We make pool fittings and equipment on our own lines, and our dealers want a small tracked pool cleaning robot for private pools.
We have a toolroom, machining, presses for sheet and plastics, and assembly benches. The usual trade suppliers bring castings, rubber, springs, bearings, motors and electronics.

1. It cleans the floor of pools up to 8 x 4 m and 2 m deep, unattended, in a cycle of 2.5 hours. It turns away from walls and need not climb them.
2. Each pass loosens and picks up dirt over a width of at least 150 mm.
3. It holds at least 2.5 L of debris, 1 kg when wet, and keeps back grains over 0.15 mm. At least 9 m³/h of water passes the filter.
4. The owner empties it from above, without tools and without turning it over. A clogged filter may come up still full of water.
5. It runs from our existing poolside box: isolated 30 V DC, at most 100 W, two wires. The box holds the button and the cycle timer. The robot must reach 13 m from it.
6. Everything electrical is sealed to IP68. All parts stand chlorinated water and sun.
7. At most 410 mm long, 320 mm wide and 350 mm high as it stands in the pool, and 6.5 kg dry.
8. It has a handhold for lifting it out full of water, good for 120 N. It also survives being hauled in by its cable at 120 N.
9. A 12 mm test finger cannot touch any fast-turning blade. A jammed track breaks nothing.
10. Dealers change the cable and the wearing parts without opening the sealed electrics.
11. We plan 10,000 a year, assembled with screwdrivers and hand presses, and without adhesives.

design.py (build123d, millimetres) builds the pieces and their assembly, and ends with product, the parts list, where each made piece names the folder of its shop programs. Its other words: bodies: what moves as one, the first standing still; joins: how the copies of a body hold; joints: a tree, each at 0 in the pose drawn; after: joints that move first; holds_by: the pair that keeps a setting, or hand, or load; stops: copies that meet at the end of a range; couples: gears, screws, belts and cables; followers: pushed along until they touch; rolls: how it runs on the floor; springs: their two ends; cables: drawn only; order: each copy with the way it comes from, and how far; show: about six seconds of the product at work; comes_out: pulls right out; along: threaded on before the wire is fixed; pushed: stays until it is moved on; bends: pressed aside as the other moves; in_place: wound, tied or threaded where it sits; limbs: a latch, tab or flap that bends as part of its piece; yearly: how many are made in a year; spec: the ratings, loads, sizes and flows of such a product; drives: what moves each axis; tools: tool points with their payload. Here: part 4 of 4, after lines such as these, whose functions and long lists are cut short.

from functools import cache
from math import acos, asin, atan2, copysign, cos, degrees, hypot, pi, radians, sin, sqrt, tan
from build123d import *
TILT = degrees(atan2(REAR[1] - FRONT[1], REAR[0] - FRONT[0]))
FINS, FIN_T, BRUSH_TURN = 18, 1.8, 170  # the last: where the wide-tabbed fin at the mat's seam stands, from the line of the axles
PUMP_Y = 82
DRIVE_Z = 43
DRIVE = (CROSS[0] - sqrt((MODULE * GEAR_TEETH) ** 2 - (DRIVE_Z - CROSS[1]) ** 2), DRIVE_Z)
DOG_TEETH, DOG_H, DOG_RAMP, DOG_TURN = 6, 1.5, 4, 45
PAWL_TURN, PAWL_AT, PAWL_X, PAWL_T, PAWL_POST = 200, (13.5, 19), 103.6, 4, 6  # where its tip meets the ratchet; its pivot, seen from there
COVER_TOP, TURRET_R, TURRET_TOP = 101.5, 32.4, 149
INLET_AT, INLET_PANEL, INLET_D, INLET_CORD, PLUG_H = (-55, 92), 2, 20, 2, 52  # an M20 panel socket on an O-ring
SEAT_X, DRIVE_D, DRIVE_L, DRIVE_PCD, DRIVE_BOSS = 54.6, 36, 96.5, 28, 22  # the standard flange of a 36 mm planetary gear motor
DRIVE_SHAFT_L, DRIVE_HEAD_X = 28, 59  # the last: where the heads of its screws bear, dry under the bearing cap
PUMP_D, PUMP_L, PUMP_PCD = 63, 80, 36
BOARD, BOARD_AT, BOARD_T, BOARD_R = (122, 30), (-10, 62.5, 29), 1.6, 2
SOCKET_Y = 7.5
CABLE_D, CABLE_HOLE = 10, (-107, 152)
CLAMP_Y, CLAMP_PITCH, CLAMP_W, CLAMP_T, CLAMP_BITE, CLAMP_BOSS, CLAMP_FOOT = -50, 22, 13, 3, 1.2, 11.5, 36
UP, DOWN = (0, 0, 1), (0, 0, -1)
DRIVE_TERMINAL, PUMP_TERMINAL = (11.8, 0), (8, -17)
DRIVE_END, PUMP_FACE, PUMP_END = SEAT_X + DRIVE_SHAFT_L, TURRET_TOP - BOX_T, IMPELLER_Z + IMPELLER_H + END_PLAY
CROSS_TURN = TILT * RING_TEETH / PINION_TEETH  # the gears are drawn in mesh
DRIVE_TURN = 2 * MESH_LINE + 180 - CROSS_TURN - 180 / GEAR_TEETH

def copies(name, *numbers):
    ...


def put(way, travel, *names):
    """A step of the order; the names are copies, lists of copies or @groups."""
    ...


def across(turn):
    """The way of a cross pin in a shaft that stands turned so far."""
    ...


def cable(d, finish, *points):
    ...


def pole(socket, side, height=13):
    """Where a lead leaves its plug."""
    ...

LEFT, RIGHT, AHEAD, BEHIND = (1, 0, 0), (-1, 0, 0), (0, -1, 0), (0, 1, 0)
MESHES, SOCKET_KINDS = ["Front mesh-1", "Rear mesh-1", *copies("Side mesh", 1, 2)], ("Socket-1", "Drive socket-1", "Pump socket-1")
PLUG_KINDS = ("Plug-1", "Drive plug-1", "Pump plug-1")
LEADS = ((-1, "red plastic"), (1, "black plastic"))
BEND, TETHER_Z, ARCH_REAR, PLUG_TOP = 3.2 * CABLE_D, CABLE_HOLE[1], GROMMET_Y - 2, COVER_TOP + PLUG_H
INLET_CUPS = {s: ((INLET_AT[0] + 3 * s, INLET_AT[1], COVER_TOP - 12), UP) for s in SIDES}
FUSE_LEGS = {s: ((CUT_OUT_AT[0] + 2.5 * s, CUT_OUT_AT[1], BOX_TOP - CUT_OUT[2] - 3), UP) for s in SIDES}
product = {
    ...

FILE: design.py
    # Supply: 30 V DC, 3.3 A from the isolated poolside control box (left out; its button, timer and overload trip cut the rail), by the
    # floating tether, 2 x 1 mm2, to the inlet, and through the thermal fuse to J1. A fault that draws less than the trip heats the box and opens that fuse.
    # The robot always turns the same way, so the tether has a swivel; it floats beyond the length that is drawn
    # 30 V rail: fuse F1 4 A, TVS D1, C1. Drive motor, 1 A: H-bridge U3, which shunt R5 limits to 1.3 A, leads from J2.
    # Pump motor, 2.3 A at work and 3 A rated, with a thermal protector of its own, started on a ramp: MOSFET Q1, diode D2, shunt R6, leads from J3.
    # Both motors are pulsed to 24 V. 5 V rail, 15 mA, from U1: controller U2, tilt switch SW1, programming header J4.
    # SW1 stands upright and opens at 35 degrees, when the robot rears up at a wall.
    # The leads from the cover, about 190 long, lie in loops over the board: they are plugged in with the cover beside the box.
    "cables": [
        cable(CABLE_D, "#8b8d90 rubber", ((-215, 120, TETHER_Z), (0.4, -1, 0)), ((CABLE_HOLE[0] - 2 * BEND, ARCH_REAR, TETHER_Z), AHEAD),
            ((CABLE_HOLE[0] - BEND, ARCH_REAR - BEND, TETHER_Z), LEFT), ((CABLE_HOLE[0], ARCH_REAR, TETHER_Z), BEHIND),
            ((CABLE_HOLE[0], CLAMP_Y + CLAMP_W, TETHER_Z), BEHIND), ((-97, 20, 170), (0.25, 0.9, 0.36)),
            ((INLET_AT[0] - 0.64 * BEND, INLET_AT[1] - 0.77 * BEND, PLUG_TOP + BEND), (0.64, 0.77, 0)),
            ((*INLET_AT, PLUG_TOP), DOWN), ((*INLET_AT, COVER_TOP + 29), DOWN)),
        cable(2, "black plastic", pole("J1", 1), ((-53, 59, 80), AHEAD), ((-53, 49, 62), DOWN), ((-62, 49, 46), RIGHT), ((-71, 49, 62), UP),
            ((-71, 62, 80), BEHIND), ((-61, 80, 76), (0.6, 0.8, 0)), INLET_CUPS[1]),
        cable(2, "red plastic", pole("J1", -1), ((-57, 61, 84), AHEAD), ((-57, 52.5, 62), DOWN), ((-64.5, 54, 50), RIGHT), ((-72, 56, 62), UP),
            ((-60, 56, 73), LEFT), ((-40, 55, 73), LEFT), FUSE_LEGS[1]),
        cable(2, "red plastic", (FUSE_LEGS[-1][0], DOWN), ((-40, 64, 79), (-0.7, 0.7, 0)), ((-50, 84, 79), (-0.6, 0.8, 0)), INLET_CUPS[-1]),
        *[cable(1.7, colour, pole("J2", s, 7.5),
            ((SEAT_X - DRIVE_L - 4, (BOARD_AT[1] + SOCKET_Y + DRIVE[0] + DRIVE_TERMINAL[0] * s) / 2, 64 + 7 * s), BEHIND),
            ((SEAT_X - DRIVE_L - 4, DRIVE[0] + DRIVE_TERMINAL[0] * s, DRIVE_Z + 1), DOWN)) for s, colour in LEADS],
        *[cable(2, colour, pole("J3", s), ((20, 70, 57.5 - 1.5 * s), LEFT), ((44 + 1.5 * s, 70, 72), UP), ((44 + 1.5 * s, 60, 88), AHEAD),
            ((44 + 1.5 * s, 50, 70), DOWN), ((28, 51 + 1.5 * s, 50), RIGHT), ((PUMP_TERMINAL[0] * s + 8, 54 + 1.5 * s, 50), (-0.9, 0.4, 0)),
            ((PUMP_TERMINAL[0] * s, PUMP_Y + PUMP_TERMINAL[1], PUMP_FACE - PUMP_L - 4), UP)) for s, colour in LEADS],
    ],
    "order": [
        {"group": "gear motor", "steps": [{"put": ["Drive motor-1", "Drive shaft-1"]}]},
        {"group": "pump motor", "steps": [{"put": ["Pump motor-1", "Pump shaft-1"]}]},
        {"group": "board", "steps": [{"put": ["Board-1"]}, put(UP, 20, *SOCKET_KINDS)]},
        {"group": "inlet", "steps": [{"put": ["Inlet-1"]}, put(DOWN, 15, "Inlet seal-1")]},
        {"group": "box cover", "steps": [
            {"put": ["Box cover-1"]}, put(DOWN, 140, "@pump motor"), put(UP, 20, copies("Screw seal M4", 1, 2)),
            put(UP, 25, copies("Pump motor screw", 1, 2)),
            put(UP, 80, "Shaft seal-1"), put(UP, 75, "Seal cap-1"), put(UP, 20, copies("Seal cap screw", 1, 2)),
            put(UP, 25, "@inlet"), put(DOWN, 20, "Inlet nut-1"), put(DOWN, 20, "Thermal fuse-1")]},
        {"group": "bearing cap", "steps": [{"put": ["Bearing cap-1"]}, put(RIGHT, 20, "Drive seal-1"),
            put(RIGHT, 15, "Bearing outer ring-1", "Bearing inner ring-1"), put(RIGHT, 15, "Cap seal-1")]},
        {"group": "motor unit", "steps": [
            {"put": ["Motor box-1"]}, {"put": ["@gear motor"], "path": [[-DRIVE_SHAFT_L - 0.2, 0, 0], [0, 0, 90]]},
            put(LEFT, 30, copies("Drive motor screw", 1, 2, 3, 4)), put(LEFT, 30, "@bearing cap"),
            put(LEFT, 20, copies("Bearing cap screw", 1, 2, 3, 4)), put(LEFT, 25, "Motor gear-1"), put(across(DRIVE_TURN), 30, "Spring pin-5"),
            put(UP, 85, "@board"), put(UP, 85, copies("Board screw", 1, 2, 3, 4, 5)),
            put(UP, 80, *PLUG_KINDS), put(UP, 90, "Desiccant-1"),
            put(UP, 15, "Box seal-1"), put(UP, 50, "@box cover"), put(UP, 25, copies("Cover screw", *range(1, 9))),
            put(UP, 25, "Impeller-1"), put(UP, 10, "Hub washer-1"), put(UP, 20, "Hub screw-1"),
            put(UP, 125, "Pump guard-1"), put(UP, 25, copies("Guard screw", 1, 2))]},
        {"group": "body", "steps": [
            {"put": ["Body-1"]}, put(AHEAD, 40, "Grab bar-1"), put(BEHIND, 25, copies("Bar screw", 1, 2, 3, 4)),
            put(DOWN, 210, "Nozzle-1"), put(DOWN, 30, copies("Nozzle screw", 1, 2)), put(DOWN, 140, copies("Float", 1, 2))]},
        {"group": "brush", "steps": [{"put": ["Brush core-1"]}, put(LEFT, 25, "Brush end-1"), put(RIGHT, 25, "Brush end-2")]},
        {"group": "clutch", "steps": [{"put": ["Cross shaft-1"]}, put(across(CROSS_TURN), 20, "Spring pin-4"), put(LEFT, 250, "Clutch pinion-1"),
            put(RIGHT, 20, "Clutch dog-1"), put(RIGHT, 15, "Clutch spring-1"), put(RIGHT, 10, "Spring shim-1"), put(AHEAD, 15, "E-clip-6")]},
        {"group": "pawl", "steps": [{"put": ["Pawl-1"]}, put(across(PAWL_TURN + 90), 12, "Pawl spring-1")]},
        {"group": "frame with mesh", "steps": [{"put": MESHES}, put(DOWN, 150, "Basket frame-1")]},
        {"group": "collar", "steps": [{"put": ["Basket collar-1"]}, put(UP, 90, "Flap-3")]},
        {"group": "handle", "steps": [{"put": ["Handle-1"]}, put(LEFT, 10, "Friction ring-1"), put(RIGHT, 10, "Friction ring-2")]},
        {"group": "arch", "steps": [{"put": ["Cable arch-1"]}, put(BEHIND, 15, "Grommet-1")]},
        {"group": "lid and basket", "steps": [
            {"put": ["Lid-1"]}, put(UP, 60, "@handle"), put(LEFT, 35, "Pivot pin-1"), put(RIGHT, 35, "Pivot pin-2"),
            put(DOWN, 50, "@collar"), put(DOWN, 90, copies("Collar screw", 1, 2, 3, 4)), put(DOWN, 60, "@frame with mesh")]},
        {"put": ["Chassis-1"]},
        put(DOWN, 20, copies("Flap", 1, 2), "Scraper-1"), put(LEFT, 20, "Bush-3"), put(RIGHT, 20, "Bush-4"),
        put(RIGHT, 15, "@pawl"), put(RIGHT, 10, "Pawl washer-1"), put(RIGHT, 15, "Pawl screw-1"),
        put(UP, 180, "@motor unit"), put(DOWN, 25, copies("Motor unit screw", 1, 2, 3, 4)),
        {"put": ["Shaft gear-1"], "path": [[0, 7, 0], [0, 0, 110]]}, put(RIGHT, 260, "@clutch"),
        put(across(CROSS_TURN), 90, "Spring pin-2"), put(across(CROSS_TURN + 180), 25, "Spring pin-3"),
        put(UP, 20, "Rear deck-1"), put(UP, 160, "Hull-1"), put(DOWN, 115, copies("Hull screw", 1, 2, 3, 4)), put(UP, 15, "Duct seal-1"),
        put(UP, 80, "@arch"), put(UP, 25, "Arch screw-1"),  # the arch comes threaded on the tether
        put(UP, 30, "Tether plug-1"), put(UP, 20, "Cable clamp-1"), put(UP, 25, copies("Clamp screw", 1, 2)),
        put(UP, 160, "@body"), put(UP, 160, copies("Body screw", 1, 2, 3, 4)),
        put(AHEAD, 110, "@brush"), put(LEFT, 290, "Front shaft-1"), put(LEFT, 55, "Bush-1"), put(RIGHT, 55, "Bush-2"),
        put(across(TILT + BRUSH_TURN), 25, "Spring pin-1"), {"put": ["Brush mat-1"], "in_place": "wound"},
        put(LEFT, 290, "Rear axle-1"), put(LEFT, 30, "Wheel pinion-1"), put(AHEAD, 15, "E-clip-5"),
        put(LEFT, 50, "Front wheel-1", "Rear wheel-1"), put(RIGHT, 50, "Front wheel-2", "Rear wheel-2"),
        put(LEFT, 10, "Axle washer-1", "Axle washer-3"), put(RIGHT, 10, "Axle washer-2", "Axle washer-4"),
        put(AHEAD, 12, copies("E-clip", 1, 2, 3, 4)),
        put(LEFT, 15, "Front cap-1", "Rear cap-1"), put(RIGHT, 15, "Front cap-2", "Rear cap-2"),
        put(LEFT, 10, copies("Axle plug", 1, 3)), put(RIGHT, 10, copies("Axle plug", 2, 4)),
        {"put": copies("Track", 1, 2), "in_place": "opened"},  # endless, and stretched over the wheels like a tyre
        put(LEFT, 45, "Left side cover-1"), put(RIGHT, 45, "Right side cover-1"), put(LEFT, 45, copies("Side cover screw", 1, 2)),
        put(RIGHT, 45, copies("Side cover screw", 3, 4)),
        put(UP, 260, "@lid and basket"),  # it goes in with the handle raised, and folding that locks the lid
    ],
    "show": [
        {"move": {"drive": -1080, "pump": 3600, "check flap": 45}, "seconds": 1.7, "steady": True},
        {"move": {"dog": DOG_H + 0.1}, "seconds": 0.1},
        {"move": {"drive": -360, "dog": DOG_H + 0.1, "pump": 6000}, "seconds": 1.1, "steady": True},
        {"move": {"dog": 0}, "seconds": 0.1},
        {"move": {"drive": -1080, "pump": 8400}, "seconds": 1.1, "steady": True},
        {"move": {"handle": 90, "check flap": 0}, "seconds": 0.8},
        {"move": {"basket": 235}, "seconds": 1.3},
    ],
    "spec": {
        "size": [290, 370, 314], "grams": 5500, "volts": 30, "watts": 100, "ip": 68,  # the last: of the motor box; the body floods
        "loads": [
            {"on": "Grab bar-1", "newtons": 120, "way": [0, -0.7, 0.7], "at": [0, -172, 194]},  # lifted out full of water
            {"on": "Cable clamp-1", "newtons": 120, "way": list(AHEAD), "at": [CABLE_HOLE[0], CLAMP_Y, TETHER_Z + 4]},  # hauled in by its tether
            {"joint": "drive", "newton_metres": 2},  # a jammed track
        ],
    },
}
